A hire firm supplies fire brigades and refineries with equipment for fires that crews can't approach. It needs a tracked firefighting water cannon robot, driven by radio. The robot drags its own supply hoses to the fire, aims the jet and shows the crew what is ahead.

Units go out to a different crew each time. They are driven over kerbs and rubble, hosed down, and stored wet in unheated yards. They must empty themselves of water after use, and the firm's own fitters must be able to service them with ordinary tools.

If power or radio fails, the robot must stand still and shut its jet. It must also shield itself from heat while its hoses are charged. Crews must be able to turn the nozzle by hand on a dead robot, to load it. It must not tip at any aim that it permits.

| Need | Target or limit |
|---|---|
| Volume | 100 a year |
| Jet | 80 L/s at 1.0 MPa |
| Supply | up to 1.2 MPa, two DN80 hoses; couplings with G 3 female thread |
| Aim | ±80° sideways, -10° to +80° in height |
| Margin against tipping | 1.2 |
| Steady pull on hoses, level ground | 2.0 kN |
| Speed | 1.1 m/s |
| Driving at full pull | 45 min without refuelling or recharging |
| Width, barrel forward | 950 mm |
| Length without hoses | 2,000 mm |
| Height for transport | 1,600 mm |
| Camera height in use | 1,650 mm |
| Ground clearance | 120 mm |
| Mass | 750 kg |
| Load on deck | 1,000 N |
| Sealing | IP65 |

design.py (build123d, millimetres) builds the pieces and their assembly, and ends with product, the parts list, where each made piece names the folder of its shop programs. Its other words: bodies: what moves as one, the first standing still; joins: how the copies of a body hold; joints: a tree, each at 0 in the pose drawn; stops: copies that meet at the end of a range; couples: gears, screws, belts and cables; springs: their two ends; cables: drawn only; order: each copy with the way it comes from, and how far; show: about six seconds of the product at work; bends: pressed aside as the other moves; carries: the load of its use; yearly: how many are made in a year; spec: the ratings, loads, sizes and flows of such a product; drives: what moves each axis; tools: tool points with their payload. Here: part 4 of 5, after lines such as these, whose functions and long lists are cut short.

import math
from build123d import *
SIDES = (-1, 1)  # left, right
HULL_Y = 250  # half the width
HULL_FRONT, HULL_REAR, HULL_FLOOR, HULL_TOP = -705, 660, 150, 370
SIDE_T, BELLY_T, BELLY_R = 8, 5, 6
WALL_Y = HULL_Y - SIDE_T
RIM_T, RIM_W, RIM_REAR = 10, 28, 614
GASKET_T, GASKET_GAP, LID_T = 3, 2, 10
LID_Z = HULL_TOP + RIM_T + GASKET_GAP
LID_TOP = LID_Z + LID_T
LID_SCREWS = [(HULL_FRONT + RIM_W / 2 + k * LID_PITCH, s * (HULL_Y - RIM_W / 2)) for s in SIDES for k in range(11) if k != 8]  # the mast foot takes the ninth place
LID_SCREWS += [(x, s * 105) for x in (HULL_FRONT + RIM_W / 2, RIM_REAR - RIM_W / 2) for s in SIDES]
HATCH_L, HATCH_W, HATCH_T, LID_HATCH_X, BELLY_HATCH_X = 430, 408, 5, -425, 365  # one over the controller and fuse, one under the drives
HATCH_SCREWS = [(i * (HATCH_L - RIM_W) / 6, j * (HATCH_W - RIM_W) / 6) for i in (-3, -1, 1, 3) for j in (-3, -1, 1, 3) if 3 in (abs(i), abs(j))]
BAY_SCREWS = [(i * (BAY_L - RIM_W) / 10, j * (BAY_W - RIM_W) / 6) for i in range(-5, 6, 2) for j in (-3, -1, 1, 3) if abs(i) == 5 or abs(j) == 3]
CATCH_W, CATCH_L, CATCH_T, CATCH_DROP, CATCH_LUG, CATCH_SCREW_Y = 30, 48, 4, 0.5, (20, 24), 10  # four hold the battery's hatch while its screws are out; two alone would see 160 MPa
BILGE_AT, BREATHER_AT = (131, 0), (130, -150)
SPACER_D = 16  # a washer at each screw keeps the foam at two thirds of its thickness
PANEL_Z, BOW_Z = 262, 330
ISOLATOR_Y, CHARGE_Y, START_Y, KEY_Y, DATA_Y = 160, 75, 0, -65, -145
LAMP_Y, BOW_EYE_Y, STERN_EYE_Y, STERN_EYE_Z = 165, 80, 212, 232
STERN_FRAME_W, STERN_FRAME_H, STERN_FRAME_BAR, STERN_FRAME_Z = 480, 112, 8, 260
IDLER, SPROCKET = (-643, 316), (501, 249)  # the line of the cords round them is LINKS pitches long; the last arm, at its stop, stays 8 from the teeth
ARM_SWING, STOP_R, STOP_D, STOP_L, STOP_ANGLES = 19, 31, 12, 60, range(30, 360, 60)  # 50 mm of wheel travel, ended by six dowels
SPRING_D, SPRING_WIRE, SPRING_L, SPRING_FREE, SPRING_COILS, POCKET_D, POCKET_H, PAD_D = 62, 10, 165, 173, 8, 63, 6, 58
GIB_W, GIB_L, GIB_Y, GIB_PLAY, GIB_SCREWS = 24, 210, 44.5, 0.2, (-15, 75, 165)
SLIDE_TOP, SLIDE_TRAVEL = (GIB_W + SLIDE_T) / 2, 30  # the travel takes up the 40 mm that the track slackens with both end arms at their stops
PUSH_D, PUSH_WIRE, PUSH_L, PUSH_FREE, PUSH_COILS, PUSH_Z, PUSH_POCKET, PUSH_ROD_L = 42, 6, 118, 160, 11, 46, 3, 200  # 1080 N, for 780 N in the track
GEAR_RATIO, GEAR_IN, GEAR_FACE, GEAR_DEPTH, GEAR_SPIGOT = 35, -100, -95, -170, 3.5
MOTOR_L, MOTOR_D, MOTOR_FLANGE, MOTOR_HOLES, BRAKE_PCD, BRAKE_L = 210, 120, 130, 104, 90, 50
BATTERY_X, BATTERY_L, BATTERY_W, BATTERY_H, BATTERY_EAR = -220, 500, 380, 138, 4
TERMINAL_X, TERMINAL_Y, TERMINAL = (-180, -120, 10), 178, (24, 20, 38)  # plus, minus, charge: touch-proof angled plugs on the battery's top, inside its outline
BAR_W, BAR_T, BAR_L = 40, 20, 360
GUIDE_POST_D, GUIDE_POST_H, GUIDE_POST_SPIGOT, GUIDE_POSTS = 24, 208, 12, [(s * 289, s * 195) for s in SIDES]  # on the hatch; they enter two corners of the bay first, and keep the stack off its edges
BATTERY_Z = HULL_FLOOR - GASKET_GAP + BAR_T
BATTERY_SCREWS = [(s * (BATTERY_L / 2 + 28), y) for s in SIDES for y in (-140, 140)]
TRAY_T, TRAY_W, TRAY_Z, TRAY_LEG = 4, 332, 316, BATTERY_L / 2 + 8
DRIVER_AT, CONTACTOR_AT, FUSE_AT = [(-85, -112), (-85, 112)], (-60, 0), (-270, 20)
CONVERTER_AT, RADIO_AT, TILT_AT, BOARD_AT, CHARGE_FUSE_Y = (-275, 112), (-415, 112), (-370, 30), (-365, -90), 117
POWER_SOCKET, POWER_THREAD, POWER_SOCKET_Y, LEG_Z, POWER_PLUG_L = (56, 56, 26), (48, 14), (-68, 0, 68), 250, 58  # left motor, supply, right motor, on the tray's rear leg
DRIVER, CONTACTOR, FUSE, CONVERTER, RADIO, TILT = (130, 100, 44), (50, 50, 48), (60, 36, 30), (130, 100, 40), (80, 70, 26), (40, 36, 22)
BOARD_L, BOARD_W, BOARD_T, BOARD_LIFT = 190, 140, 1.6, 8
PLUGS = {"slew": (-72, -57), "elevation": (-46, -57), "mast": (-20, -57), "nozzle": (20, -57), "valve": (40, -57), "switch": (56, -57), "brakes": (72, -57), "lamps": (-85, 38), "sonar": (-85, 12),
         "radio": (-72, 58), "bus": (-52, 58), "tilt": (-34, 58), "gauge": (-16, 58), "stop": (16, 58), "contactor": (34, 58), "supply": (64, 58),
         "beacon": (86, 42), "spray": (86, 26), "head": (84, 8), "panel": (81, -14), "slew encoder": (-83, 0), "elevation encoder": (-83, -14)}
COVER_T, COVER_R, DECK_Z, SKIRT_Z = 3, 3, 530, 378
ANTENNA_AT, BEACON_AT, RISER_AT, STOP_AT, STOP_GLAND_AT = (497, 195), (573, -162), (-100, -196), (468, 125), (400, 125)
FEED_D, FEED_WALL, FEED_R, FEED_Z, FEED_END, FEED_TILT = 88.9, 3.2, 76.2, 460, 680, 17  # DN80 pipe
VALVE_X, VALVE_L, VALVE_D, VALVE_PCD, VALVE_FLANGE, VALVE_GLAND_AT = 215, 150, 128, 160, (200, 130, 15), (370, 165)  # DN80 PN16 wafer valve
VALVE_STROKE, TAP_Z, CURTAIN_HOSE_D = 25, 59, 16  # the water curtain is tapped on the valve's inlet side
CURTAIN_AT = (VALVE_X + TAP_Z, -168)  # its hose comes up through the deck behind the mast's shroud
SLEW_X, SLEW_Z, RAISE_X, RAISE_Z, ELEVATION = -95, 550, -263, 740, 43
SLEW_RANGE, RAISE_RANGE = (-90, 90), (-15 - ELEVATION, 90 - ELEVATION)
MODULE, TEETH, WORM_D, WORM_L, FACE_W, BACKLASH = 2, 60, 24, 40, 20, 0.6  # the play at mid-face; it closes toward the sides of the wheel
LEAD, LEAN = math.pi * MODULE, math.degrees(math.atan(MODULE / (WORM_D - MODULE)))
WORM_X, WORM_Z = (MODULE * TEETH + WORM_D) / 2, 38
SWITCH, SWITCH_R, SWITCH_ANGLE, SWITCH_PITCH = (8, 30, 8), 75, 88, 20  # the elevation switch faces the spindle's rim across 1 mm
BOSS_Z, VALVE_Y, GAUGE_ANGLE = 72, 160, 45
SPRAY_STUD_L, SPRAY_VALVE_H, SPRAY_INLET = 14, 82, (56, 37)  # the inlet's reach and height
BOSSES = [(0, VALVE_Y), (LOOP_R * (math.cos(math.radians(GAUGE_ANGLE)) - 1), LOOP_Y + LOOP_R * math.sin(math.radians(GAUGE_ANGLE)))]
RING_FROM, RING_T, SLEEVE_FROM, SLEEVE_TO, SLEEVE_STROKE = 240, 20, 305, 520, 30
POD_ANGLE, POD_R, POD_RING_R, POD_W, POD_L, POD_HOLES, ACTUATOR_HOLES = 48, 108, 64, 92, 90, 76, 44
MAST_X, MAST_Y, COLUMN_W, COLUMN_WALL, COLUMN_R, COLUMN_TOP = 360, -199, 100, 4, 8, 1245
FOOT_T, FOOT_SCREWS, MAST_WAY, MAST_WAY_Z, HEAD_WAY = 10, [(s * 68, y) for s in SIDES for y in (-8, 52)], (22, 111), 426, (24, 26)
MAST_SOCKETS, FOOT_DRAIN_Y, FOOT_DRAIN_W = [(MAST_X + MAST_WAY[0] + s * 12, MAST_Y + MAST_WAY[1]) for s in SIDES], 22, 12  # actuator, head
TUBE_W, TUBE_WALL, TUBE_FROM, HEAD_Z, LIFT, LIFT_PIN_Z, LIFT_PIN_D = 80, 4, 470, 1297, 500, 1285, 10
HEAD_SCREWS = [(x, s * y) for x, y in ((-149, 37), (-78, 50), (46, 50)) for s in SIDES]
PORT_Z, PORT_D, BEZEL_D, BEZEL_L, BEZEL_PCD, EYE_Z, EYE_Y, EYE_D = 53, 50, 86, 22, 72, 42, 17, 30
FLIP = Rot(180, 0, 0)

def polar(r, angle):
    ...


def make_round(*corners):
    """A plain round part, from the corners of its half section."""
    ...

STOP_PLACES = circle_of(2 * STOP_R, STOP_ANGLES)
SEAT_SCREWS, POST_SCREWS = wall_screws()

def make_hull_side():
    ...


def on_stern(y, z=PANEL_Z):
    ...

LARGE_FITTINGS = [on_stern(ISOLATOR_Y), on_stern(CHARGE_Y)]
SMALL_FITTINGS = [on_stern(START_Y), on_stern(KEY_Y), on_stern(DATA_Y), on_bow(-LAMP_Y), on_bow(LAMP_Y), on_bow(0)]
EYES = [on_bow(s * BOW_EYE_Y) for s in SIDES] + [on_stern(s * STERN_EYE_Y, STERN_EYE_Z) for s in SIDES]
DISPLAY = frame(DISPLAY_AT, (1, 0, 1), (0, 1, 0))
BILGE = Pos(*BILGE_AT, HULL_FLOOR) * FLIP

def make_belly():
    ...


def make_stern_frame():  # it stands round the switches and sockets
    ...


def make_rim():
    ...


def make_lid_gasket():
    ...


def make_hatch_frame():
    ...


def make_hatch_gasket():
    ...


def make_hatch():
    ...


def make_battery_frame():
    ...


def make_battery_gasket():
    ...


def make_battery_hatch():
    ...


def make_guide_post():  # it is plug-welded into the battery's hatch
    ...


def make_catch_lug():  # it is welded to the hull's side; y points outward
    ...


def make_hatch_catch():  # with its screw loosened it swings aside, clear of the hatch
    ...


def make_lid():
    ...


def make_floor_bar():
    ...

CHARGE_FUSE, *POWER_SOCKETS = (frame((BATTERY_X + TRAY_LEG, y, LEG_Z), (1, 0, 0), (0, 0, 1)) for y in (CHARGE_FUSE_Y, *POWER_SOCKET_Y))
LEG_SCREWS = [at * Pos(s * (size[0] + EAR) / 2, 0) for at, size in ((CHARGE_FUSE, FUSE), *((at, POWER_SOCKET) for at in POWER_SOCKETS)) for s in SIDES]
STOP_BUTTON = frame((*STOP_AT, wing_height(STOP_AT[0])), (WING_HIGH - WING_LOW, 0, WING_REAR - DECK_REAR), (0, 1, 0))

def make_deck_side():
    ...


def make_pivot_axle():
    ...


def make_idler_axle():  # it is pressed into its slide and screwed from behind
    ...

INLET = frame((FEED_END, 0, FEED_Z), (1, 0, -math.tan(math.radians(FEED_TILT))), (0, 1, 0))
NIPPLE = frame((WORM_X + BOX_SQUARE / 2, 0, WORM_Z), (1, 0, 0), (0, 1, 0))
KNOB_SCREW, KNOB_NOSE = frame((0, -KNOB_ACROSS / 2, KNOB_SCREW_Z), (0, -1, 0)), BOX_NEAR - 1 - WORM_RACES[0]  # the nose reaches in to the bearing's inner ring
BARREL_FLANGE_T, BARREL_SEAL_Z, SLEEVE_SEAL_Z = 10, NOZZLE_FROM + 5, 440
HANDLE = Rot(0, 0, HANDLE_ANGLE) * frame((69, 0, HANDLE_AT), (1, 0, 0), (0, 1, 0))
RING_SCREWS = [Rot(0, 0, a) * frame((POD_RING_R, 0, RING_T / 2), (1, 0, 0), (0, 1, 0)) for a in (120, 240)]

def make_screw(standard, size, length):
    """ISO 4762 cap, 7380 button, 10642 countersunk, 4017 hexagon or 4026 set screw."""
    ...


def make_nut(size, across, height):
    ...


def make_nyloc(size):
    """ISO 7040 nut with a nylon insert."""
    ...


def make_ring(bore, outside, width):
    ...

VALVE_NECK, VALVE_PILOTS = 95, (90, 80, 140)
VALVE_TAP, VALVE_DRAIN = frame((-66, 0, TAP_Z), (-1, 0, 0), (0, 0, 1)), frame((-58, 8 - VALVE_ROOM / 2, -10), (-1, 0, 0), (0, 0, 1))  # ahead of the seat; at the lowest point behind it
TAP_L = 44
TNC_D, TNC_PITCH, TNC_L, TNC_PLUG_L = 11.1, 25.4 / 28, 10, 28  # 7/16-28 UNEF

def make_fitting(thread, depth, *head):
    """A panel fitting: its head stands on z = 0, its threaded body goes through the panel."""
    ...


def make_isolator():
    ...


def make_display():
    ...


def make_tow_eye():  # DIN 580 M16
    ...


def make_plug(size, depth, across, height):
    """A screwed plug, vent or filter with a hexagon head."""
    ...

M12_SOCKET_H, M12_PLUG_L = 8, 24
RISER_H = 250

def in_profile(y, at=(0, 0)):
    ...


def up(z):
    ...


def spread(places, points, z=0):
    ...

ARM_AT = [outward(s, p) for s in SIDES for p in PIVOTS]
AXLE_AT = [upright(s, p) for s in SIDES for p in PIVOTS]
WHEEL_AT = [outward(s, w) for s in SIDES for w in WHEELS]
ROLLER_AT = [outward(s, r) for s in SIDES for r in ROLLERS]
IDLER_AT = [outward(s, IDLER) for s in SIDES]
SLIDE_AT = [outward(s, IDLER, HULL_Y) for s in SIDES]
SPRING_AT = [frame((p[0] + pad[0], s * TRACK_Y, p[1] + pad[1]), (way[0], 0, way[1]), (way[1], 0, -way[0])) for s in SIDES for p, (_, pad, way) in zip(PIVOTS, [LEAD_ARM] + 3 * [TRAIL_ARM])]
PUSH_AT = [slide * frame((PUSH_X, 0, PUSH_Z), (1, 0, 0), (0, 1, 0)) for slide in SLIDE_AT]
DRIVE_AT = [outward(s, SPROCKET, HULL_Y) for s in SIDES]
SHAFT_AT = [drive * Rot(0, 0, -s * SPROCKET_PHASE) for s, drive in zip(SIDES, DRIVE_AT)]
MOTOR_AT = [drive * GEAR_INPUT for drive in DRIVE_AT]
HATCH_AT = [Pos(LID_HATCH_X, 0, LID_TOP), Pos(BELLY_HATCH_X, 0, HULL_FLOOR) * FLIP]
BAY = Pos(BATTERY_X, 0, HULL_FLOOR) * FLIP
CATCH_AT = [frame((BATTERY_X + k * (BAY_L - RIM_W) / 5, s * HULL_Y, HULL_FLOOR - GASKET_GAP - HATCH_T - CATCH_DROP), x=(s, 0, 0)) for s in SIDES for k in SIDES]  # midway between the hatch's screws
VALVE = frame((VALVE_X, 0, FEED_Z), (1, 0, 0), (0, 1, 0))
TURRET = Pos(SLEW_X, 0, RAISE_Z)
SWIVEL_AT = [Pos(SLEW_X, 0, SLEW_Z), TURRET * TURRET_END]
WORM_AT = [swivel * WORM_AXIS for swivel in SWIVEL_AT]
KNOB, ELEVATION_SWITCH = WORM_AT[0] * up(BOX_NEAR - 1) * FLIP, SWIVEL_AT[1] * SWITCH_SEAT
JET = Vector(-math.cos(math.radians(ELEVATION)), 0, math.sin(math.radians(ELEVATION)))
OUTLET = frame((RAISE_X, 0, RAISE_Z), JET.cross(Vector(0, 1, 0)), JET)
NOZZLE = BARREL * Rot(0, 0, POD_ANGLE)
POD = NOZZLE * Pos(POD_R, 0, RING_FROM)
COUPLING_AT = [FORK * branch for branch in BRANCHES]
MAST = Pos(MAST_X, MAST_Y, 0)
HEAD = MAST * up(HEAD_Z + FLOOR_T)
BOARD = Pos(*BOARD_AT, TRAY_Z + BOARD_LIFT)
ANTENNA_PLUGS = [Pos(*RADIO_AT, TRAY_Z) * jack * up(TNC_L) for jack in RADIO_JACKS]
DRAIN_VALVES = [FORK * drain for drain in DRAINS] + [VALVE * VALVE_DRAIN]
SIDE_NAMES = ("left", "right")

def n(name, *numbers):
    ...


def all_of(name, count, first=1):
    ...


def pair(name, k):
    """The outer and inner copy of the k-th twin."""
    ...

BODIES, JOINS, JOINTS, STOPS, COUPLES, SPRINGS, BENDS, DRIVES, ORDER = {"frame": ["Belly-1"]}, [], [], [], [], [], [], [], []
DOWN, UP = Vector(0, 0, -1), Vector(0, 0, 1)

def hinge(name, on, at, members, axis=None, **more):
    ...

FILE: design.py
def join(how, first, others):
    JOINS.extend([first, other, how] for other in others)


def put(names, *moves, **more):
    """A step of the assembly; the moves lead from the piece's place outward."""
    names, moves = [names] if isinstance(names, str) else names, [Vector(m) for m in moves]
    if len(moves) == 1:
        return {"put": names, "from": list(moves[0].normalized()), "travel": round(moves[0].length), **more}
    return {"put": names, **({"path": [list(m) for m in moves]} if moves else {}), **more}


def group(name, *steps):
    return {"group": name, "steps": list(steps)}


def way(place, length):
    return place.z_axis.direction * length


def arm_of(k):
    side, station = divmod(k - 1, 4)
    return f"Trailing arm-{3 * side + station}" if station else f"Leading arm-{side + 1}"


def dowels_of(*stations):
    return [dowel for k in stations for dowel in all_of("Stop dowel", len(STOP_PLACES), len(STOP_PLACES) * (k - 1) + 1)]


def twin_wheel(k, out, kind, wheel, tyre, cap, screw, carrier, body, on, at):
    """A twin wheel on a live axle in its carrier: its body, joins and steps."""
    races, rings, halves, tyres = pair(f"{kind} bearing", k), pair(f"{kind} bearing ring", k), pair(wheel, k), pair(tyre, k)
    hinge(body, on, at, [*rings, *halves, *tyres, f"{kind} spacer-{k}", f"{kind} axle-{k}", f"{cap}-{k}", f"{screw}-{k}"], Vector(0, -1, 0))
    join("press", carrier, races)
    join("press", f"{kind} axle-{k}", rings)
    JOINS.extend([t, h, "glue"] for t, h in zip(tyres, halves))  # bonded tyres
    join("glue", f"{kind} axle-{k}", [f"{screw}-{k}"])  # threadlocker
    return [put([races[1], rings[1]], out * -60), put(f"{kind} spacer-{k}", out * 80), put([races[0], rings[0]], out * 60),
            put(halves[1], out * -60), put(tyres[1], out * -60), put(f"{kind} axle-{k}", out * -160), put(halves[0], out * 60), put(tyres[0], out * 60),
            put(f"{cap}-{k}", out * 60), put(f"{screw}-{k}", out * 60)]


# Screws without a locking nut get threadlocker; threads, flanges and fittings that pass through the hull or into the waterway get sealant. Only the turning axles list it as a join
# The hull is MAG welded, the seam under the rim ground flush, then painted; its fittings go in from outside
ORDER += [put("Belly-1"), put("Hull side-1", (0, -50, 0)), put("Hull side-2", (0, 50, 0)), put(["Battery frame-1", "Hatch frame-1"], UP * 300), put("Rim-1", UP * 50), put("Stern frame-1", (50, 0, 0)),
          put(n("Catch lug", 1, 2), (0, -50, 0)), put(n("Catch lug", 3, 4), (0, 50, 0))]
join("weld", "Belly-1", ["Hull side-1", "Hull side-2", "Battery frame-1", "Hatch frame-1", "Rim-1", "Stern frame-1"])
join("weld", "Rim-1", all_of("Hull side", 2))
join("weld", "Hull side-1", n("Catch lug", 1, 2))
join("weld", "Hull side-2", n("Catch lug", 3, 4))
ORDER += [put(["Isolator-1", "Charging socket-1", "Start button-1", "Key switch-1", "Data socket-1", *n("Tow eye", 3, 4)], (80, 0, 0)), put([*n("Lamp", 1, 2), "Obstacle sensor-1", *n("Tow eye", 1, 2)], (-80, 0, 0)),
          put("Battery display-1", way(DISPLAY, 40)), put("Display nut-1", way(DISPLAY, -30), (-120, 0, 0), UP * 200),
          put([*all_of("Large panel nut", 2), *all_of("Panel nut", 3)], (-100, 0, 0), UP * 200), *(put(f"{p}-{k}", (-100, 0, 0), (0, -30 * s, 0), UP * 200) for p in ("Eye washer", "Eye nut") for k, s in zip((3, 4), SIDES)),
          put(n("Eye washer", 1, 2), (70, 0, 0), UP * 200), put([*n("Panel nut", 4, 5, 6), *n("Eye nut", 1, 2)], (70, 0, 0), UP * 200), put("Bilge plug-1", DOWN * 30)]

# Running gear, one side after the other
for j, (s, side) in enumerate(zip(SIDES, SIDE_NAMES)):
    out, m, first = Vector(0, s, 0), j + 1, j * len(SEAT_SCREWS) + 1
    stations, posts = range(4 * j + 1, 4 * j + 5), (2 * j + 1, 2 * j + 2)
    ORDER += [put(n("Pivot axle", *stations), out * 60), put(dowels_of(*stations), out * 80),
              put(n("Axle washer", *stations), out * -50, (30, 0, 0), UP * 250), put(n("Axle nut", *stations), out * -50, (30, 0, 0), UP * 250)]

    # The idler's slide is pushed forward by its spring, against the track. The nut on the rod ends its travel, and draws it 10 back to fit the track.
    # The tension screw is run out against the lug and locked, with two 18 mm open spanners from the side
    tensioner, slide = f"{side} tensioner", f"Idler slide-{m}"
    BODIES[tensioner] = [slide, *pair("Idler bearing ring", m), f"Hub cap-{9 + j}", f"Hub screw-{9 + j}", *(f"{p}-{m}" for p in ("Spring lug", "Idler axle", "Slide screw", "Spring rod", "Spring nut", "Idler spacer"))]
    JOINTS.append({"name": tensioner, "type": "slide", "on": "frame", "moves": tensioner, "at": list((SLIDE_AT[j] * Pos(GIB_SCREWS[1], 0, GIB_W / 2)).position), "axis": [-1, 0, 0], "range": [0, SLIDE_TRAVEL], "holds_by": "load"})
    STOPS += [{"joint": tensioner, "at": 0, "between": [f"Spring lug-{m}", f"Tension screw-{m}"]}, {"joint": tensioner, "at": SLIDE_TRAVEL, "between": [f"Spring nut-{m}", f"Tension block-{m}"]}]
    SPRINGS.append({"copy": f"Idler spring-{m}", "from": [tensioner, list(PUSH_AT[j].position)], "to": ["frame", list((PUSH_AT[j] * up(PUSH_L)).position)]})
    BENDS += [[f"Track-{m}", copy] for copy in (*pair("Tyre", 9 + j), f"Idler-{m}")]
    join("weld", slide, [f"Spring lug-{m}"])
    join("press", slide, [f"Idler axle-{m}"])
    ORDER += [put(pair("Slide gib", m), out * 50), put(all_of("Gib screw", 6, 6 * j + 1), out * -75, (160, 0, 0), UP * 150), put(f"Tension block-{m}", out * 80), put(all_of("Seat screw", 2, first + 8), out * -60, UP * 120),
              group(f"{side} stop", put(f"Tension screw-{m}"), put(f"Tension nut-{m}", (70, 0, 0)), put(f"Jack block-{m}", (60, 0, 0))), put(f"@{side} stop", out * 80),
              put(all_of("Seat screw", 2, first + 10), out * -60, UP * 200),
              group(tensioner, put(slide), put(f"Spring lug-{m}", out * 50), put(f"Idler axle-{m}", out * 50), put(f"Slide screw-{m}", out * -50), put(f"Spring rod-{m}", (40, 0, 0)), put(f"Idler spring-{m}", (200, 0, 0))),
              put("@" + tensioner, (-350, 0, 0)), put(f"Spring nut-{m}", (40, 0, 0))]
    for k in stations:
        arm, name, wheel = arm_of(k), f"{side} arm {k - 4 * j}", f"{side} wheel {k - 4 * j}"
        hinge(name, "frame", ARM_AT[k - 1], [arm, *pair("Arm bush", k), *pair("Bush seal", k), *pair("Wheel bearing", k), *[f"Spring-{k}"] * ("Trailing" in arm)], Vector(0, 1 if "Leading" in arm else -1, 0), range=[0, ARM_SWING])
        STOPS += [{"joint": name, "at": end, "between": [arm, dowels_of(k)[-1]]} for end in (0, ARM_SWING)]
        SPRINGS.append({"copy": f"Spring-{k}", "from": [name, list(SPRING_AT[k - 1].position)], "to": ["frame", list((SPRING_AT[k - 1] * up(SPRING_L)).position)]})
        join("press", arm, pair("Arm bush", k))
        join("press", f"Pivot axle-{k}", dowels_of(k))
        ORDER += [group(name, put(arm), put(f"Arm bush-{2 * k - 1}", out * 50), put(f"Arm bush-{2 * k}", out * -50), put(f"Bush seal-{2 * k - 1}", out * 20), put(f"Bush seal-{2 * k}", out * -20),
                        *twin_wheel(k, out, "Wheel", "Road wheel", "Tyre", "Hub cap", "Hub screw", arm, wheel, name, WHEEL_AT[k - 1])), put("@" + name, out * 200)]
    ORDER += [put(n("Pivot cap", *stations), out * 40), put(n("Pivot screw", *stations), out * 50),
              put(f"Spring-{4 * j + 1}", (12, 0, 0), UP * 150), put(f"Spring plate-{4 * j + 1}", UP * 100), put(f"Bow seat-{m}", (15, 0, 0), UP * 100), put(all_of("Seat screw", 2, first + 6), out * -60, UP * 120),
              put(f"Preload screw-{4 * j + 1}", (90, 0, 0)), put(all_of("Spring", 3, 4 * j + 2), UP * 220), put(all_of("Spring plate", 3, 4 * j + 2), UP * 80), put(all_of("Spring seat", 3, 3 * j + 1), UP * 80),
              put(all_of("Seat screw", 6, first), out * -60, UP * 120), put(all_of("Preload screw", 3, 4 * j + 2), UP * 40)]
    for k in posts:
        name = f"{side} roller {k - 2 * j}"
        ORDER += [put(f"Post spacer-{k}", UP * 100),
                  group(name, put(f"Roller post-{k}"), *twin_wheel(k, out, "Roller", "Roller", "Roller tyre", "Roller cap", "Roller screw", f"Roller post-{k}", name, "frame", ROLLER_AT[k - 1])), put("@" + name, UP * 200)]
    idler, races, rings, tyres = f"Idler-{m}", pair("Idler bearing", m), pair("Idler bearing ring", m), pair("Tyre", 9 + j)
    hinge(f"{side} idler", tensioner, IDLER_AT[j], [idler, *races, *tyres], Vector(0, -1, 0))
    join("press", idler, races)
    join("glue", idler, tyres)
    ORDER += [put(all_of("Post screw", 4, 4 * j + 1), out * -130, UP * 120),
              group(f"{side} idler", put(idler), put(tyres[0], out * -180), put(tyres[1], out * -60), put([races[0], rings[0]], out * -60), put(f"Idler spacer-{m}", out * 130), put([races[1], rings[1]], out * 60)),
              put(f"@{side} idler", out * 200), put(f"Hub cap-{9 + j}", out * 60), put(f"Hub screw-{9 + j}", out * 60)]

    # The track drive
    sprocket, rotor, shaft, cups, cones, discs = f"{side} sprocket", f"{side} rotor", f"Sprocket shaft-{m}", pair("Taper cup", m), pair("Taper cone", m), pair("Sprocket disc", m)
    hinge(sprocket, "frame", DRIVE_AT[j], [shaft, *cones, *discs, *all_of("Disc screw", 12, 12 * j + 1), *(f"{p}-{m}" for p in ("Shaft nut", "Gearbox key", "Hub key", "Sprocket hub", "End washer", "Shaft bolt", "Gearbox output"))], Vector(0, -1, 0))
    hinge(rotor, "frame", MOTOR_AT[j], [f"Drive rotor-{m}", f"Gearbox input-{m}", f"Brake disc-{m}"])
    join("press", f"Bearing carrier-{m}", [*cups, f"Shaft seal-{m}"])
    join("press", shaft, cones)
    COUPLES.append({"follows": rotor, "drive": sprocket, "ratio": s * GEAR_RATIO, "between": [f"Gearbox input-{m}", f"Gearbox output-{m}"], "unit": True})
    runners = [(f"{side} idler", tyres[0]), *((f"{side} wheel {k - 4 * j}", f"Tyre-{2 * k - 1}") for k in stations), *((f"{side} roller {k - 2 * j}", f"Roller tyre-{2 * k - 1}") for k in posts)]
    COUPLES += [{"follows": runner, "drive": sprocket, "between": [tyre, discs[0]], "belt": f"Track-{m}"} for runner, tyre in runners]
    DRIVES.append({"joint": sprocket, "by": [f"Drive motor-{m}", f"Drive rotor-{m}"], "rated": 230, "peak": 460, "speed": 510, "brake": True})
    fore, key = way(MOTOR_AT[j], 1), SHAFT_AT[j].x_axis.direction
    ORDER += [group(f"{side} gear", put([f"Gearbox-{m}", f"Gearbox output-{m}", f"Gearbox input-{m}"]), put([f"Drive motor-{m}", f"Drive rotor-{m}"], fore * 70), put(all_of("Motor screw", 4, 4 * j + 1), fore * 220),
                    put([f"Brake-{m}", f"Brake disc-{m}"], fore * 60), put(all_of("Brake screw", 3, 3 * j + 1), fore * 80)), put(f"@{side} gear", out * -45, UP * 260),
              group(f"{side} carrier", put(f"Bearing carrier-{m}"), put([cups[0], cones[0]], out * 60), put(shaft, out * 220), put([cups[1], cones[1]], out * -170), put(f"Shaft nut-{m}", out * -150),
                    put(f"Shaft seal-{m}", out * 100), put(f"Gearbox key-{m}", key * 90), put(f"Hub key-{m}", key * 90)), put(f"@{side} carrier", out * 320), put(all_of("Carrier screw", 6, 6 * j + 1), out * 200),
              group(sprocket, put(f"Sprocket hub-{m}"), put(discs[0], out * 50), put(discs[1], out * -50), put(all_of("Disc screw", 6, 12 * j + 1), out * 40), put(all_of("Disc screw", 6, 12 * j + 7), out * -40)),
              put("@" + sprocket, out * 130), put(f"End washer-{m}", out * 60), put(f"Shaft bolt-{m}", out * 70),
              put(f"Track-{m}", in_place="wound")]  # it is endless, and levered on with the idler slid back and the outer wheel halves off

# The lid
ORDER += [put("Lid gasket-1", UP * 150), put(all_of("Gasket spacer", len(LID_SCREWS)), UP * 150), put("Lid-1", UP * 150), put(all_of("Lid screw", len(LID_SCREWS)), UP * 130),
          put([*all_of("Lid gland", 2), *all_of("Mast socket", 2), "Breather-1", "Pedestal-1"], UP * 150), put(all_of("Pedestal washer", 6), UP * 200), put(all_of("Pedestal screw", 6), UP * 200)]

# The feed pipe is TIG welded aside; the mast's column and the welded cover follow
join("weld", "Feed elbow-1", ["Monitor flange-1", "Feed spool-1"])
join("weld", "Feed spool-1", ["Valve flange-2"])
join("weld", "Feed pipe-1", ["Valve flange-1", "Pipe stay-1", "Pipe collar-1", "Inlet flange-1"])
join("weld", "Column-1", ["Mast foot-1"])
join("snap", "Column-1", ["Column grommet-1"])
join("snap", "Deck-1", ["Deck grommet-1"])
join("weld", "Deck-1", ["Deck side-1", "Deck side-2", "Cowl-1"])
join("weld", "Left wing-1", ["Deck side-1", "Cowl-1"])
join("weld", "Right wing-1", ["Deck side-2", "Cowl-1"])
BODIES["valve"] = ["Valve disc-1"]
JOINTS.append({"name": "valve", "type": "slide", "on": "frame", "moves": "valve", "at": list(VALVE.position), "axis": [1, 0, 0], "range": [0, VALVE_STROKE]})  # 0 is open
STOPS += [{"joint": "valve", "at": end, "between": ["Valve disc-1", "Valve-1"]} for end in (0, VALVE_STROKE)]
BENDS.append(["Valve liner-1", "Valve disc-1"])
DRIVES.append({"joint": "valve", "by": ["Valve-1", "Valve disc-1"], "rated": 2200, "peak": 5400, "speed": 6})  # 5 and 12 bar on its piston
ORDER += [group("feed tail", put("Feed pipe-1"), put("Valve flange-1", (-50, 0, 0)), put("Pipe stay-1", (200, 0, 0)), put("Pipe collar-1", (150, 0, 0)), put("Inlet flange-1", way(INLET, 50))),
          group("feed", put("Feed elbow-1"), put("Monitor flange-1", UP * 50), put("Feed spool-1", (50, 0, 0)), put("Valve flange-2", (50, 0, 0)),
                group("valve", put(["Valve-1", "Valve liner-1", "Valve disc-1"]), put(["Curtain tap-1", "Drain valve-3"], (0, -30, 0)), put("Valve seal-1", (20, 0, 0)), put("Valve seal-2", (-20, 0, 0))),
                put("@valve", (80, 0, 0)), put("@feed tail", (80, 0, 0)), put(all_of("Valve bolt", 4), (-220, 0, 0)), put(all_of("Valve nut", 4), (40, 0, 0))),
          put("@feed", UP * 200), put(all_of("Stay screw", 2), UP * 200),
          group("column", put("Mast foot-1"), put("Column-1", UP * 50), put("Column grommet-1", (0, 30, 0))), put("@column", UP * 200), put(all_of("Foot screw", 4), UP * 900),
          group("cover", put("Deck-1"), put("Deck side-1", (0, -50, 0)), put("Deck side-2", (0, 50, 0)), put("Cowl-1", (200, 0, 0)), put(["Left wing-1", "Right wing-1"], (200, 0, 0)),
                put("Stop button-1", way(STOP_BUTTON, 100)), put("Panel nut-7", way(STOP_BUTTON, -120)), put("Deck grommet-1", UP * 20)), put("@cover", UP * 950),
          put(all_of("Cover shim", 8), DOWN * 13), put(all_of("Deck screw", 4), (0, -40, 0)), put(all_of("Deck screw", 4, 5), (0, 40, 0)),
          put([*all_of("Antenna", 2), "Cable riser-1"], UP * 200), put(["Beacon-1", "Beacon lens-1"], UP * 200)]

# The mast. With the deck panel off, the two plugs and the actuator's screws are in reach; head, tube and actuator then lift out, and the cover stays on
HEAD_PARTS = ["Head floor-1", "Head-1", "Front camera-1", "Gas detector-1", "Rear camera-1", "Bezel-1", "Rear window-1", "Front window-1", "Thermal window-1", "Head gasket-1", "Head gland-1", "Bezel seal-1",
              *all_of("Gas filter", 2), *all_of("Gas seal", 2), *all_of("Head screw", len(HEAD_SCREWS)), *all_of("Sensor screw", 6), *all_of("Bezel screw", 3)]
BODIES["mast"] = ["Lift tube-1", "Lift rod-1", "Slider-1", *all_of("Slider screw", 2), "Lift pin-1", *all_of("Lift pin clip", 2), *HEAD_PARTS]
JOINTS.append({"name": "mast", "type": "slide", "on": "frame", "moves": "mast", "at": [MAST_X, MAST_Y, COLUMN_TOP], "axis": [0, 0, 1], "range": [0, LIFT]})
STOPS += [{"joint": "mast", "at": end, "between": ["Lift rod-1", "Lift actuator-1"]} for end in (0, LIFT)]
DRIVES.append({"joint": "mast", "by": ["Lift actuator-1", "Lift rod-1"], "rated": 500, "peak": 600, "speed": 20, "brake": True})  # no brake but a self-locking screw
BENDS.append(["Wiper-1", "Lift tube-1"])
join("snap", "Lift pin-1", all_of("Lift pin clip", 2))
join("weld", "Lift tube-1", ["Head floor-1"])
join("glue", "Head-1", ["Front window-1", "Thermal window-1"])  # bedded in silicone
join("glue", "Bezel-1", ["Rear window-1"])
ORDER += [put("Shroud-1", (0, -100, 0)), put(all_of("Shroud screw", 4), (0, -40, 0)),
          put(["Lift actuator-1", "Lift rod-1"], UP * 900), put(all_of("Actuator screw", 2), (0, 60, 0), UP * 200),
          group("collar", put("Mast collar-1"), put("Wiper-1", UP * 20), put("Wiper frame-1", UP * 20), put(all_of("Wiper screw", 4), UP * 30)),
          group("bezel", put("Bezel-1"), put("Rear window-1", (-40, 0, 0)), put("Bezel seal-1", (-20, 0, 0))),
          group("head", put("Lift tube-1"), put("Head floor-1", UP * 50), put("Head gland-1", UP * 50), put(all_of("Gas filter", 2), DOWN * 30), put(all_of("Gas seal", 2), UP * 20),
                put(["Front camera-1", "Gas detector-1", "Rear camera-1"], UP * 50), put(all_of("Sensor screw", 6), UP * 100),
                put("Head gasket-1", UP * 120), put("Head-1", UP * 120), put(all_of("Head screw", len(HEAD_SCREWS)), DOWN * 900), put(["Front window-1", "Thermal window-1"], (-30, 0, 0)), put("@bezel", (40, 0, 0)), put(all_of("Bezel screw", 3), (50, 0, 0)),
                put("@collar", DOWN * 900), put("Top guide-1", DOWN * 900), put("Slider-1", DOWN * 50), put("Slider screw-1", (0, -40, 0)), put("Slider screw-2", (0, 40, 0))),
          put("@head", UP * 900), put([*n("Collar screw", 1, 2), "Lift pin-1"], (0, -120, 0)), put(n("Collar screw", 3, 4), (0, 60, 0)), put(all_of("Lift pin clip", 2), (-200, 0, 0)), put(all_of("Mast plug", 2), UP * 15, (-25, 30, 0), UP * 200)]


SWIVEL_MOTORS = [["Gear motor-1", "Gear motor shaft-1"], ["Elevation motor-1", "Elevation motor shaft-1"]]  # only the second has a brake


def swivel_parts(k):
    """The copies of the k-th swivel that stand with its housing, and those that turn with its spindle."""
    fixed = ("Swivel housing", "Swivel cover", "Motor plate", "Housing seal", "Pressure seal", "Swivel bearing", "Bearing shim", "Worm bearing", "Motor end bearing", "Worm shim", "Grease nipple")
    turning = ("Spindle", "Spindle nut", "Stop pin", "Wheel key", "Worm wheel", "Back seal", "Dust seal", "Flange seal", "Swivel bearing ring")
    return ([SWIVEL_MOTORS[k - 1][0], *(f"{p}-{k}" for p in fixed), *all_of("Gear motor screw", 4, 4 * k - 3), *all_of("Cover screw", 5, 5 * k - 4)], [*(f"{p}-{k}" for p in turning), *all_of("Spindle screw", 5, 5 * k - 4)])


def swivel_unit(k, *extras):
    """A swivel is built and tested as a unit, stacked on its spindle's flange. Its pressure seal is changed from outside."""
    back, worm, rings = way(SWIVEL_AT[k - 1], -1), way(WORM_AT[k - 1], 1), lambda name: [f"{name}-{k}", f"{name} ring-{k}"]
    return group(f"swivel {k}", put(f"Spindle-{k}"), put(f"Stop pin-{k}", back * 30), put(f"Dust seal-{k}", back * 100), put(f"Swivel cover-{k}", back * 110), put(f"Bearing shim-{k}", back * 100),
                 put(rings("Swivel bearing"), back * 100), put(f"Wheel key-{k}", SWIVEL_AT[k - 1].x_axis.direction * 60), put(f"Worm wheel-{k}", back * 90), put(f"Spindle nut-{k}", back * 40), put(f"Back seal-{k}", back * 30),
                 group(f"housing {k}", put(f"Swivel housing-{k}"), put(rings("Worm bearing"), worm * 160), put(f"Grease nipple-{k}", way(SWIVEL_AT[k - 1] * NIPPLE, 20))), put(f"@housing {k}", back * 110),
                 put(all_of("Cover screw", 5, 5 * k - 4), back * -40), group(f"worm {k}", put(f"Worm-{k}"), put(rings("Motor end bearing"), worm * 40)),
                 put(f"@worm {k}", worm * 180, lead=LEAD, at=list(WORM_AT[k - 1].position)), put(f"Worm shim-{k}", worm * 40), put(f"Motor plate-{k}", worm * 40),
                 put(list(SWIVEL_MOTORS[k - 1]), worm * 40), put(all_of("Gear motor screw", 4, 4 * k - 3), worm * 230),
                 *extras, put([f"Pressure seal-{k}", f"Housing seal-{k}"], back * 20), put(f"Flange seal-{k}", back * -20))


# The monitor
NOZZLE_PARTS = [f"{p}-1" for p in ("Outlet bend", "Barrel", "Barrel seal", "Nozzle body", "Spider", "Baffle stem", "Stem nut", "Baffle", "Sleeve seal", "Pod ring", "Pod", "Nozzle actuator", "Pod gland")]
# The jet's recoil is 360 N for each bar at the nozzle, and the weight holds 2100 N m against it. The water valve's pilots limit the pressure by themselves, whatever the pump does:
# The solenoid of the higher pilot is fed through the elevation switch, so no program and no broken wire can select it lower down. The valve is shut while the hoses charge,
# and shuts when the tilt sensor sees the hull rise or slide, a signal is lost, the stop button is pressed or the power fails; the water curtain, tapped ahead of it, then opens.
# Without pressure the monitor drains through the valve's chamber, and feed pipe and curtain hose through the ends of the fork
hinge("slew", "frame", SWIVEL_AT[0], [*swivel_parts(1)[1], *swivel_parts(2)[0], "Turret bend-1", "Spray valve-1", "Spray head-1", "Pressure gauge-1", *all_of("Elevation screw", 4),
                                      "Elevation switch-1", *all_of("Switch screw", 2)], range=list(SLEW_RANGE))
hinge("elevation", "slew", OUTLET, [*swivel_parts(2)[1], *NOZZLE_PARTS, "Flange seal-3", *all_of("Barrel screw", 6), *all_of("Ring screw", 2), *all_of("Pod screw", 6)], Vector(0, 1, 0), range=list(RAISE_RANGE))
BODIES["sleeve"] = ["Sleeve-1", "Sleeve handle-1", "Sleeve lug-1", *all_of("Lug screw", 2), "Nozzle rod-1", "Rod nut-1"]
JOINTS.append({"name": "sleeve", "type": "slide", "on": "elevation", "moves": "sleeve", "at": list((NOZZLE * up(SLEEVE_SEAL_Z)).position), "axis": list(JET), "range": [-SLEEVE_STROKE, 0]})
STOPS += [{"joint": "sleeve", "at": end, "between": ["Nozzle rod-1", "Nozzle actuator-1"]} for end in (-SLEEVE_STROKE, 0)]
DRIVES.append({"joint": "sleeve", "by": ["Nozzle actuator-1", "Nozzle rod-1"], "rated": 800, "peak": 900, "speed": 5, "brake": True})  # no brake but a self-locking screw
for k, (axis, on, turn, ends) in enumerate((("slew", "frame", -1, SLEW_RANGE), ("elevation", "slew", 1, RAISE_RANGE)), 1):
    hinge(f"{axis} worm", on, WORM_AT[k - 1], [f"Worm-{k}", SWIVEL_MOTORS[k - 1][1], f"Worm bearing ring-{k}", f"Motor end bearing ring-{k}"])
    STOPS += [{"joint": axis, "at": end, "between": [f"Stop pin-{k}", f"Swivel cover-{k}"]} for end in ends]
    COUPLES.append({"follows": f"{axis} worm", "drive": axis, "ratio": turn * TEETH, "between": [f"Worm-{k}", f"Worm wheel-{k}"]})
    DRIVES.append({"joint": axis, "by": list(SWIVEL_MOTORS[k - 1]), "rated": 120, "peak": 160, "speed": 10, "brake": True})  # the slew has no brake but its self-locking worm
    join("press", f"Spindle-{k}", [f"Swivel bearing ring-{k}", f"Stop pin-{k}"])
    join("glue", f"Spindle-{k}", [f"Spindle nut-{k}"])  # threadlocker, of a grade that cures on stainless steel
    join("press", f"Worm-{k}", [f"Motor end bearing ring-{k}"])
    join("press", f"Swivel housing-{k}", [f"Worm bearing-{k}", f"Pressure seal-{k}"])
BODIES["slew worm"] += ["Hand knob-1", "Knob screw-1"]
BODIES["elevation worm"] += ["Worm circlip-1"]
join("snap", "Worm-2", ["Worm circlip-1"])
ORDER += [group("baffle", put("Baffle stem-1"), put("Spider-1", JET * -40), put("Stem nut-1", JET * -40)),
          group("pod", put("Pod ring-1"), put(["Nozzle actuator-1", "Nozzle rod-1"], JET * -100), put("Pod-1", JET * -100), put(all_of("Pod screw", 6), JET * 100), put("Pod gland-1", JET * -30)),
          group("sleeve", put("Sleeve-1"), put("Sleeve lug-1", JET * -30), put(all_of("Lug screw", 2), JET * -30), put("Sleeve handle-1", way(NOZZLE * HANDLE, 30))),
          group("barrel", put("Outlet bend-1"), put("Flange seal-3", JET * 30), put("Barrel-1", JET * 30), put(all_of("Barrel screw", 6), JET * 140), put("Barrel seal-1", JET * 50),
                put("@baffle", JET * 50), put("Nozzle body-1", JET * 330), put("Baffle-1", JET * 40), put("@pod", JET * 380), *(put(f"Ring screw-{k}", way(NOZZLE * p, 30)) for k, p in enumerate(RING_SCREWS, 1)),
                put("Sleeve seal-1", JET * 80), put("@sleeve", JET * 220), put("Rod nut-1", JET * 30, NOZZLE.x_axis.direction * 60)),
          swivel_unit(1, put("Hand knob-1", way(KNOB, 60)), put("Knob screw-1", way(KNOB * KNOB_SCREW, 40))), put("@swivel 1", UP * 200), put(all_of("Slew screw", 4), UP * 150),
          swivel_unit(2, put("Worm circlip-1", way(WORM_AT[1], -40)), put("Elevation switch-1", way(ELEVATION_SWITCH, 30)), put(all_of("Switch screw", 2), way(ELEVATION_SWITCH, 30))),
          group("turret", put("Turret bend-1"), put("@swivel 2", (0, -100, 0), (-400, 0, 0)), put(all_of("Elevation screw", 4), (0, -150, 0)), put(["Spray valve-1", "Spray head-1"], UP * 60), put("Pressure gauge-1", UP * 300)),
          put("@turret", UP * 200), put(all_of("Spindle screw", 5), UP * 200), put("@barrel", (0, -100, 0), UP * 300), put(all_of("Spindle screw", 5, 6), (0, -200, 0)),
          put("Flange seal-4", way(INLET, 30)), group("fork", put("Inlet fork-1"), put(all_of("Drain valve", 2), way(DRAIN_VALVES[0], 30))), put("@fork", way(INLET, 40)), put(all_of("Fork screw", 4), way(INLET, 200))]
for k, at in enumerate(COUPLING_AT, 1):
    ORDER += [put(f"Flange seal-{4 + k}", way(at, 30)), put(f"Inlet adapter-{k}", way(at, 40)), put(all_of("Coupling bolt", 4, 4 * k - 3), way(at, 60)), put(f"Coupling gasket-{k}", way(at, 30)),
              put([f"Coupling-{k}", f"Coupling collar-{k}", f"Coupling ring-{k}"], way(at, 40)), put([f"Hose tail-{k}", f"Hose-{k}"], way(at, 60))]

# With the robot on stands, battery and power electronics go in and come out from below, on their hatch; that also bares the screws of the running gear.
# The stack is wired on the bench. Three plugs, reached through the rear hatch, join it to motors, isolator and charging socket; the antennas' and the controller's are reached from above
FIRST_SPACER = len(LID_SCREWS) + 2 * len(HATCH_SCREWS) + 1
join("weld", "Battery hatch-1", [*all_of("Floor bar", 2), *all_of("Guide post", 2)])
ORDER += [group("battery", put("Battery hatch-1"), put([*all_of("Floor bar", 2), *all_of("Guide post", 2)], UP * 50), put("Battery gasket-1", UP * 50), put(all_of("Gasket spacer", len(BAY_SCREWS), FIRST_SPACER), UP * 50),
                put("Battery-1", UP * 100), put("Tray-1", UP * 200), put(all_of("Battery screw", 4), UP * 200),
                put([*all_of("Traction driver", 2), "Contactor-1", "Main fuse-1", "Converter-1", "Radio-1", "Tilt sensor-1"], UP * 100), put(all_of("Module screw", 14), UP * 100),
                put(["Charge fuse-1", *all_of("Power socket", 3)], (80, 0, 0)), put(all_of("Module screw", len(LEG_SCREWS), 15), (80, 0, 0)), put(all_of("Board standoff", 6), UP * 100)),
          put("@battery", DOWN * 230), put(all_of("Hatch catch", 4), DOWN * 30), put(all_of("Catch screw", 4), DOWN * 40),
          put(all_of("Belly screw", len(BAY_SCREWS), len(HATCH_SCREWS) + 1), DOWN * 40),
          *(put(f"Power plug-{k}", (20, 0, 0), (115, -POWER_SOCKET_Y[k - 1], 0), DOWN * 200) for k in (1, 3, 2)),
          *(put(f"Antenna plug-{k}", way(at, 12), UP * 30, (0, -60, 0), UP * 100, (-500, 0, 0)) for k, at in enumerate(ANTENNA_PLUGS, 1))]

# The controller, the hatches and the bonnet go on last, so that they come off the finished robot
join("weld", "Bonnet-1", all_of("Bonnet side", 2))
ORDER += [put("Controller board-1", UP * 150, (-500, 0, 0)), put(all_of("Board screw", 6), UP * 150, (-500, 0, 0))]
for k, (at, screw) in enumerate(zip(HATCH_AT, ("Hatch screw", "Belly screw"))):
    moves, count = (way(at, 40), at.x_axis.direction * math.copysign(500, at.position.X)), len(HATCH_SCREWS)
    ORDER += [put(f"Hatch gasket-{k + 1}", *moves), put(all_of("Gasket spacer", count, len(LID_SCREWS) + k * count + 1), *moves), put(f"Hatch-{k + 1}", *moves), put(all_of(screw, count), *moves)]
ORDER += [group("bonnet", put("Bonnet-1"), put("Bonnet side-1", (0, -50, 0)), put("Bonnet side-2", (0, 50, 0)), put("Bonnet panel-1", UP * 20), put(all_of("Panel screw", 6), UP * 20)),
          put("@bonnet", UP * 30, (-550, 0, 0)), *(put(all_of("Cover shim", 2, k), (100, 0, 0), DOWN * 16, (0, 12 * s, 0), UP * 200) for k, s in zip((9, 11), SIDES)),
          put(n("Deck screw", 9, 10), (0, -40, 0)), put(n("Deck screw", 11, 12), (0, 40, 0)), put("Deck panel-1", UP * 20, (0, 450, 0)), put(all_of("Panel screw", 8, 7), UP * 20)]


# ---------------------------------------------------------------- cables

# They are tied to tray and walls every 200 mm, and the riser's gland has a hole for each; ties, lugs and the controller's plugs are left out
def run(body, d, *corners):
    """A cable's way along straight lines, bent to 3.5 diameters at each corner."""
    points = [Vector(c) for c in corners]
    ways = [(b - a).normalized() for a, b in zip(points, points[1:])]
    stations = [(points[0], ways[0])]
    for corner, before, after in zip(points[1:], ways, ways[1:]):
        cut = 3.5 * d * math.tan(math.radians(before.get_angle(after) / 2))
        stations += [(corner - before * cut, before), (corner + after * cut, after)]
    return [[body, list(p), list(w)] for p, w in stations + [(points[-1], ways[-1])]]


def cable(d, *corners, on="frame", then=(), finish="black rubber"):
    """then: the further runs (body, corners), each reached by a free loop."""
    return {"d": d, "finish": finish, "through": [p for body, points in [(on, corners), *then] for p in run(body, d, *points)]}


def from_board(plug, d, level, *corners, pin=0, **more):
    """A cable that rises from one of the controller's plugs to a level under the lid."""
    start = (BOARD * Pos(*PLUGS[plug], BOARD_T)).position + (pin, 0, 0)
    return cable(d, start, (start.X, start.Y, level), *corners, **more)


def up_riser(plug, k, d, *corners, **more):
    """The k-th of the riser's cables: seven stand round an eighth. They wear glass-fibre fire sleeves, and turn rearward below the sweep of the barrel."""
    dx, dy = polar(8.5, 360 * k / 7) if k < 7 else (0, 0)
    x, y, level, top = RISER_AT[0] + dx, RISER_AT[1] + dy, 347 - dx, RISER_TOP + 28 - 0.7 * dx
    return from_board(plug, d, 362, (-240, y, 362), (-180, y, level), (x, y, level), (x, y, top), (x + 95, y + 15, top), *corners, **more)


def loop(k, *corners):
    """A loop of 300 from the riser to a tie on the turret's leg; the ends of the slew need 250."""
    return "slew", [*on(TURRET, (170, -140, -80 + 7 * k), (150, -65, -78 + 7 * k), (60, -65, -75 + 7 * k)), *corners]


def on(place, *points):
    return [(place * Pos(*p)).position for p in points]

RED, RISER_TOP, (PLUS_X, MINUS_X, CHARGE_X) = "red rubber", LID_TOP + RISER_H, TERMINAL_X
WAY_X, WAY_Y = MAST_X + MAST_WAY[0], MAST_Y + MAST_WAY[1]
SOCKET_X, SOCKET_TOP, PLUG_END = BATTERY_X + TRAY_LEG + 14, LEG_Z + POWER_SOCKET[0] / 2, BATTERY_X + TRAY_LEG + POWER_SOCKET[2] + 1 + POWER_PLUG_L
BOOT_Y, MOTOR_X, MOTOR_TOP = TERMINAL_Y - TERMINAL[1] / 2, SPROCKET[0] + GEAR_FACE, SPROCKET[1] + MOTOR_D / 2
COIL_R, COIL_RISE, COIL_TURNS = 28, 50, 14
COIL = [["frame" if k <= 2 * COIL_TURNS else "mast", list((MAST * Pos(*polar(COIL_R, 45 + 90 * k), 480 + COIL_RISE * k / 4)).position), list(Vector(*polar(2 * math.pi * COIL_R, 135 + 90 * k), COIL_RISE).normalized())]
        for k in range(1, 4 * COIL_TURNS)]


def into_column(side, *corners):
    """From one of the mast's two plugs through the column's grommet."""
    x, y = MAST_SOCKETS[side > 0]
    return cable(6, (x, y - M12_PLUG_L, MAST_WAY_Z), (x, y - M12_PLUG_L - 6, MAST_WAY_Z), (WAY_X + 6 * side, MAST_Y + 58, MAST_WAY_Z), *[(WAY_X + 6 * side, MAST_Y + y, z) for y, z in corners])


HEAD_CABLE = into_column(1, (22, MAST_WAY_Z), (22, 465))
HEAD_CABLE["through"] += COIL + run("mast", 6, *on(HEAD, (*HEAD_WAY, -60), (*HEAD_WAY, 45), (16, 15, 66)))
FUSED = on(CHARGE_FUSE, (FUSE[0] / 2, 0, 18), (-FUSE[0] / 2, 0, 18))
CABLES = [
    # On the stack
    cable(10, (PLUS_X, BOOT_Y, 331), (PLUS_X, 30, 331), (FUSE_AT[0] + FUSE[0] / 2, 30, 331), finish=RED),  # battery to fuse
    cable(10, (-255, FUSE_AT[1] - FUSE[1] / 2, 331), (-255, -54, 331), (-40, -54, 331), (SOCKET_X, -18, 331), (SOCKET_X, -18, SOCKET_TOP), finish=RED),  # fuse to socket
    cable(10, (SOCKET_X, 18, SOCKET_TOP), (SOCKET_X, 18, 331), (-35, 18, 331), finish=RED),  # socket to contactor
    *(cable(8, (-60, s * 25, 344), (-60, s * 62, 344), finish=RED) for s in SIDES),  # contactor to drivers
    cable(10, (MINUS_X, BOOT_Y, 335), (MINUS_X, 162, 335)), cable(8, (-110, 62, 344), (-110, -62, 344)),  # return
    cable(8, (-85, 12, 350), (-225, 12, 350), (-225, 62, 350), finish=RED), cable(8, (-150, 135, 342), (-210, 135, 342)),  # converter
    cable(8, (FUSED[1].X, 18, LEG_Z - POWER_SOCKET[0] / 2), (FUSED[1].X, 18, 190), (FUSED[1].X, CHARGE_FUSE_Y, 190), FUSED[1]),  # socket to the charging fuse and diode
    cable(8, FUSED[0], (FUSED[0].X, CHARGE_FUSE_Y, 326), (FUSED[0].X, TERMINAL_Y, 326), (CHARGE_X + TERMINAL[0] / 2, TERMINAL_Y, 326)),
    *(cable(7, (-20, s * (74 + 8 * k), 343), (SOCKET_X, s * (74 + 8 * k), 343), (SOCKET_X, s * (74 + 8 * k), SOCKET_TOP), finish="orange rubber") for s in SIDES for k in (-1, 0, 1)),  # motor phases, 10 mm2
    *(cable(5, (-20, s * 90, 343), (SOCKET_X, s * 90, 343), (SOCKET_X, s * 90, SOCKET_TOP)) for s in SIDES),  # Hall sensors and encoders
    # In the hull; each of these rises from its plug in a bow, so that the plug can be drawn back and hung aside
    *(cable(10, (PLUG_END, 8 * s, LEG_Z + 8), (175, 8 * s, LEG_Z + 8), (175, 8 * s, 331), (420 - 5 * s, ISOLATOR_Y + 8 * s, 331), (622, ISOLATOR_Y + 8 * s, 331), (622, ISOLATOR_Y + 8 * s, 276), finish=RED) for s in SIDES),
    cable(8, (632, CHARGE_Y, PANEL_Z), (605, CHARGE_Y, PANEL_Z), (570, 55, PANEL_Z), (300, 55, PANEL_Z), (200, 0, LEG_Z - 10), (PLUG_END, 0, LEG_Z - 10)),
    *(cable(7, (PLUG_END, s * (68 + 8 * k), LEG_Z), (165, s * (68 + 8 * k), LEG_Z), (165, s * (68 + 8 * k), 345), (MOTOR_X - 128, s * (150 + 8 * k), 345), (MOTOR_X - 128, s * (150 + 8 * k), MOTOR_TOP), finish="orange rubber")
      for s in SIDES for k in (-1, 0, 1)),
    *(cable(5, (PLUG_END, s * 78, LEG_Z + 12), (148, s * 78, LEG_Z + 12), (148, s * 78, 335), (MOTOR_X - 190, s * 150, 335), (MOTOR_X - 190, s * 150, MOTOR_TOP)) for s in SIDES),
    *(from_board("brakes", 4, 369, (168, s * 155, 369), (168, s * 155, SPROCKET[1] + 51.5), pin=2 * s) for s in SIDES),
    from_board("supply", 6, 362, (-310, 15, 362), (-310, 45, 338), (-310, 62, 338)),
    from_board("bus", 4, 364, (-250, -90, 364), (-200, -90, 338), (-150, -90, 338)), cable(4, (-122, -62, 346), (-122, 62, 346)),
    from_board("contactor", 4, 375, (-140, -12, 375), (-110, -12, 358), (-85, -12, 358)),
    from_board("stop", 6, 375, (60, 60, 375), (200, STOP_AT[1], 358), (*STOP_GLAND_AT, 358), (*STOP_GLAND_AT, 442), (451.5, STOP_AT[1], 442)),
    from_board("radio", 5, 360, (-430, 20, 360), (-430, 55, 330), (-430, 77, 330)),
    from_board("tilt", 4, 352, (TILT_AT[0], -15, 352), (TILT_AT[0], -5, 330), (TILT_AT[0], TILT_AT[1] - TILT[1] / 2, 330)),
    from_board("valve", 6, 375, (-200, -30, 375), (60, 90, 375), (200, VALVE_GLAND_AT[1], 358), (*VALVE_GLAND_AT, 358), (*VALVE_GLAND_AT, FEED_Z), (VALVE_X + VALVE_PILOTS[2] / 2, VALVE_GLAND_AT[1], FEED_Z)),
    cable(4, *on(ANTENNA_PLUGS[0], (0, 0, TNC_PLUG_L - TNC_L), (0, 0, 38)), (-380, 195, 352), (*ANTENNA_AT, 352), (*ANTENNA_AT, LID_TOP - 14)),
    cable(4, *on(ANTENNA_PLUGS[1], (0, 0, TNC_PLUG_L - TNC_L), (0, 0, 55)), (-520, -214, 352), (420, -214, 352), (455, -195, 352), (ANTENNA_AT[0], -ANTENNA_AT[1], 352), (ANTENNA_AT[0], -ANTENNA_AT[1], LID_TOP - 14)),
    from_board("beacon", 4, 375, (60, -100, 375), (520, BEACON_AT[1], 350), (*BEACON_AT, 350), (*BEACON_AT, LID_TOP - 14)),
    *(from_board("lamps", 4, 362, (-590, s * LAMP_Y, 362), (-640, s * LAMP_Y, BOW_Z), (HULL_FRONT + 20, s * LAMP_Y, BOW_Z), pin=2 * s) for s in SIDES),
    from_board("sonar", 4, 368, (-560, 0, 368), (-620, 0, BOW_Z), (HULL_FRONT + 40, 0, BOW_Z)),
    from_board("panel", 3, 369, (100, START_Y, 369), (470, START_Y, 369), (570, START_Y, PANEL_Z), (HULL_REAR - 36, START_Y, PANEL_Z), pin=-4.5),
    from_board("panel", 3, 369, (100, -50, 369), (400, -50, 369), (500, KEY_Y, PANEL_Z), (HULL_REAR - 36, KEY_Y, PANEL_Z), pin=-1.5),
    from_board("panel", 3, 369, (100, -68, 369), (500, -68, 369), *on(DISPLAY, (0, 0, -60), (0, 0, -16)), pin=1.5),
    from_board("panel", 3, 369, (100, -85, 369), (500, -125, 335), (600, DATA_Y, 335), (600, DATA_Y, PANEL_Z), (HULL_REAR - 24, DATA_Y, PANEL_Z), pin=4.5),
    from_board("mast", 6, 375, (-300, -120, 375), (200, -120, 375), (300, WAY_Y - 10, 345), (*MAST_SOCKETS[0], 345), (*MAST_SOCKETS[0], LID_TOP - 14)), into_column(-1, (15, MAST_WAY_Z)),
    from_board("head", 6, 375, (-200, -60, 375), (200, -60, 375), (300, WAY_Y + 20, 345), (*MAST_SOCKETS[1], 345), (*MAST_SOCKETS[1], LID_TOP - 14)), HEAD_CABLE,
    cable(4, *on(HEAD, (-16, 0, 16), (-46, 0, 16)), on="mast"), cable(4, *on(HEAD, (-90, 0, 16), (-106, 0, 16)), on="mast"),
    up_riser("slew", 0, 6, (50, -140, 625), (50, 235, SLEW_Z + WORM_Z), (SLEW_X + WORM_X + 27, 235, SLEW_Z + WORM_Z)),
    up_riser("slew encoder", 6, 5, (62, -150, 625), (62, 258, SLEW_Z + WORM_Z), (SLEW_X + WORM_X + 27, 258, SLEW_Z + WORM_Z)),
    up_riser("spray", 1, 6, then=[loop(1, *on(TURRET, (22, -62, -30), (22, -30, 30), (22, 60, 62), (14, 100, 105), (0, VALVE_Y - 23, 108)))]),
    up_riser("gauge", 2, 6, then=[loop(2, *on(TURRET, (12, -64, -25), (12, -28, 36), (45, 70, 55), (45, 200, 88), (30, BOSSES[1][1], BOSS_Z + 26), (BOSSES[1][0] + 13.5, BOSSES[1][1], BOSS_Z + 26)))]),
    up_riser("elevation", 3, 6, then=[loop(3, *on(TURRET, (-10, -64, -40), (-22, -25, 30), (-50, 50, 90)), *on(WORM_AT[1], (-60, -50, 200), (0, -50, 235), (0, -27, 235)))]),
    up_riser("nozzle", 4, 6, then=[loop(4, *on(TURRET, (-45, -85, -55), (-70, -95, 0), (-100, -100, 0))), ("elevation", [*on(OUTLET, (-10, -70, 10), (40, -70, 10)), *on(POD, (0, 0, -POD_L - 60), (0, 0, -66))])]),
    up_riser("elevation encoder", 5, 5, then=[loop(5, *on(TURRET, (-4, -68, -28), (-14, -28, 38), (-43, 50, 97)), *on(WORM_AT[1], (-68, -50, 215), (0, -50, 258), (0, -27, 258)))]),
    up_riser("switch", 7, 4, then=[loop(6, *on(TURRET, (0, -72, -18), (-7, -30, 44), (-52, 60, 102)), *on(ELEVATION_SWITCH, (45, -45, 4), (45, 0, 4), (SWITCH[0] / 2, 0, 4)))]),
    # The water curtain's hose, DN10 in a fire sleeve: from the tap ahead of the valve's seat, in a loop of 560 to a clip on the turret; the ends of the slew need 490
    cable(CURTAIN_HOSE_D, *on(VALVE * VALVE_TAP, (0, 0, TAP_L)), (*CURTAIN_AT, FEED_Z), (*CURTAIN_AT, 640), (CURTAIN_AT[0] - 70, CURTAIN_AT[1], 645),
          then=[("slew", on(TURRET, (235, -120, -85), (215, 15, -65), (75, 5, -10), (135, VALVE_Y, BOSS_Z + SPRAY_INLET[1]), (SPRAY_INLET[0], VALVE_Y, BOSS_Z + SPRAY_INLET[1])))]),
    cable(4, *on(NOZZLE * HANDLE, (0, 0, 50), (0, 0, 70)), on="sleeve", then=[("elevation", on(POD, (10, -60, 110), (10, -40, RING_T + 30), (10, -30, RING_T)))]),  # the handle's lanyard
]
if __name__ == "__main__":
    def copies(piece, places):
        return [place * piece for place in places]

    hull_side, deck_side, eye_window = make_hull_side(), make_deck_side(), make_round((0, 0), (EYE_D, 0), (EYE_D, 3), (0, 3))
    assembly = Compound(children=[
        make_belly(),  # Belly-1
        *copies(hull_side, [in_profile(-WALL_Y), in_profile(HULL_Y)]),  # Hull side
        up(HULL_TOP) * make_rim(),  # Rim-1
        on_stern(0, STERN_FRAME_Z) * make_stern_frame(),  # Stern frame-1
        Pos(BATTERY_X, 0, HULL_FLOOR + BELLY_T) * make_battery_frame(),  # Battery frame-1
        BAY * up((GASKET_GAP - GASKET_T) / 2) * make_battery_gasket(),  # Battery gasket-1
        BAY * up(GASKET_GAP) * make_battery_hatch(),  # Battery hatch-1
        *copies(make_guide_post(), [p * FLIP for p in spread([BAY], GUIDE_POSTS, GASKET_GAP)]),  # Guide post
        *copies(make_catch_lug(), CATCH_AT),  # Catch lug
        *copies(make_hatch_catch(), CATCH_AT),  # Hatch catch
        *copies(make_screw(10642, 6, 16), [p * FLIP for p in spread(CATCH_AT, [(0, CATCH_SCREW_Y)], -CATCH_T)]),  # Catch screw
        BILGE * make_plug(16, BELLY_T, 22, 7),  # Bilge plug-1
        Pos(*BREATHER_AT, LID_TOP) * make_plug(16, 9, 20, 10),  # Breather-1
        *copies(make_floor_bar(), [Pos(BATTERY_X + x, 0, BATTERY_Z - BAR_T) for x, y in BATTERY_SCREWS[::2]]),  # Floor bar
        up(LID_Z - (GASKET_T + GASKET_GAP) / 2) * make_lid_gasket(),  # Lid gasket-1
        up(LID_Z) * make_lid(),  # Lid-1
        *copies(make_screw(7380, 8, 20), spread([up(LID_TOP)], LID_SCREWS)),  # Lid screw
        Pos(BELLY_HATCH_X, 0, HULL_FLOOR + BELLY_T) * make_hatch_frame(),  # Hatch frame-1
        *copies(make_hatch_gasket(), [p * up((GASKET_GAP - GASKET_T) / 2) for p in HATCH_AT]),  # Hatch gasket
        *copies(make_hatch(), [p * up(GASKET_GAP) for p in HATCH_AT]),  # Hatch
        *copies(make_ring(9, SPACER_D, GASKET_GAP), spread([up(HULL_TOP + RIM_T)], LID_SCREWS) + spread(HATCH_AT, HATCH_SCREWS) + spread([BAY], BAY_SCREWS)),  # Gasket spacer
        *copies(make_screw(7380, 8, 16), spread(HATCH_AT[:1], HATCH_SCREWS, GASKET_GAP + HATCH_T)),  # Hatch screw
        *copies(make_screw(7380, 8, 20), spread(HATCH_AT[1:], HATCH_SCREWS, GASKET_GAP + HATCH_T) + spread([BAY], BAY_SCREWS, GASKET_GAP + HATCH_T)),  # Belly screw
        LARGE_FITTINGS[0] * make_isolator(),  # Isolator-1
        LARGE_FITTINGS[1] * make_fitting(32, 28, (48, 0), (48, 5), (42, 5), (42, 24, 3), (0, 24)),  # Charging socket-1
        SMALL_FITTINGS[0] * make_fitting(22, 36, (30, 0), (30, 8, 2), (20, 8), (20, 11, 1), (0, 11)),  # Start button-1
        SMALL_FITTINGS[1] * make_fitting(22, 36, (32, 0), (32, 12, 2), (16, 12), (16, 18, 1), (0, 18)),  # Key switch-1
        SMALL_FITTINGS[2] * make_fitting(22, 24, (34, 0), (34, 4), (28, 4), (28, 20, 2), (0, 20)),  # Data socket-1
        *copies(make_fitting(22, 20, (56, 0), (66, 10), (66, 30, 2), (56, 30), (54, 27), (0, 30)), SMALL_FITTINGS[3:5]),  # Lamp
        SMALL_FITTINGS[5] * make_fitting(22, 40, (36, 0), (36, 14, 2), (0, 14)),  # Obstacle sensor-1
        DISPLAY * make_display(),  # Battery display-1
        *copies(make_nut(32, 36, 5), [p * FLIP * up(BELLY_T) for p in LARGE_FITTINGS]),  # Large panel nut
        *copies(make_nut(22, 27, 4), [p * FLIP * up(BELLY_T) for p in SMALL_FITTINGS] + [STOP_BUTTON * FLIP * up(COVER_T)]),  # Panel nut
        DISPLAY * FLIP * up(BELLY_T) * make_nut(16, 19, 4),  # Display nut-1
        *copies(make_tow_eye(), EYES),  # Tow eye
        *copies(make_ring(17, 50, 3), [p * FLIP * up(BELLY_T) for p in EYES]),  # Eye washer
        *copies(make_nyloc(16), [p * FLIP * up(BELLY_T + 3) for p in EYES]),  # Eye nut

        *copies(make_pivot_axle(), AXLE_AT),  # Pivot axle
        *copies(make_idler_axle(), SLIDE_AT),  # Idler axle
        *copies(make_ring(26, 72, 5), [p * FLIP * up(SIDE_T) for p in AXLE_AT]),  # Axle washer
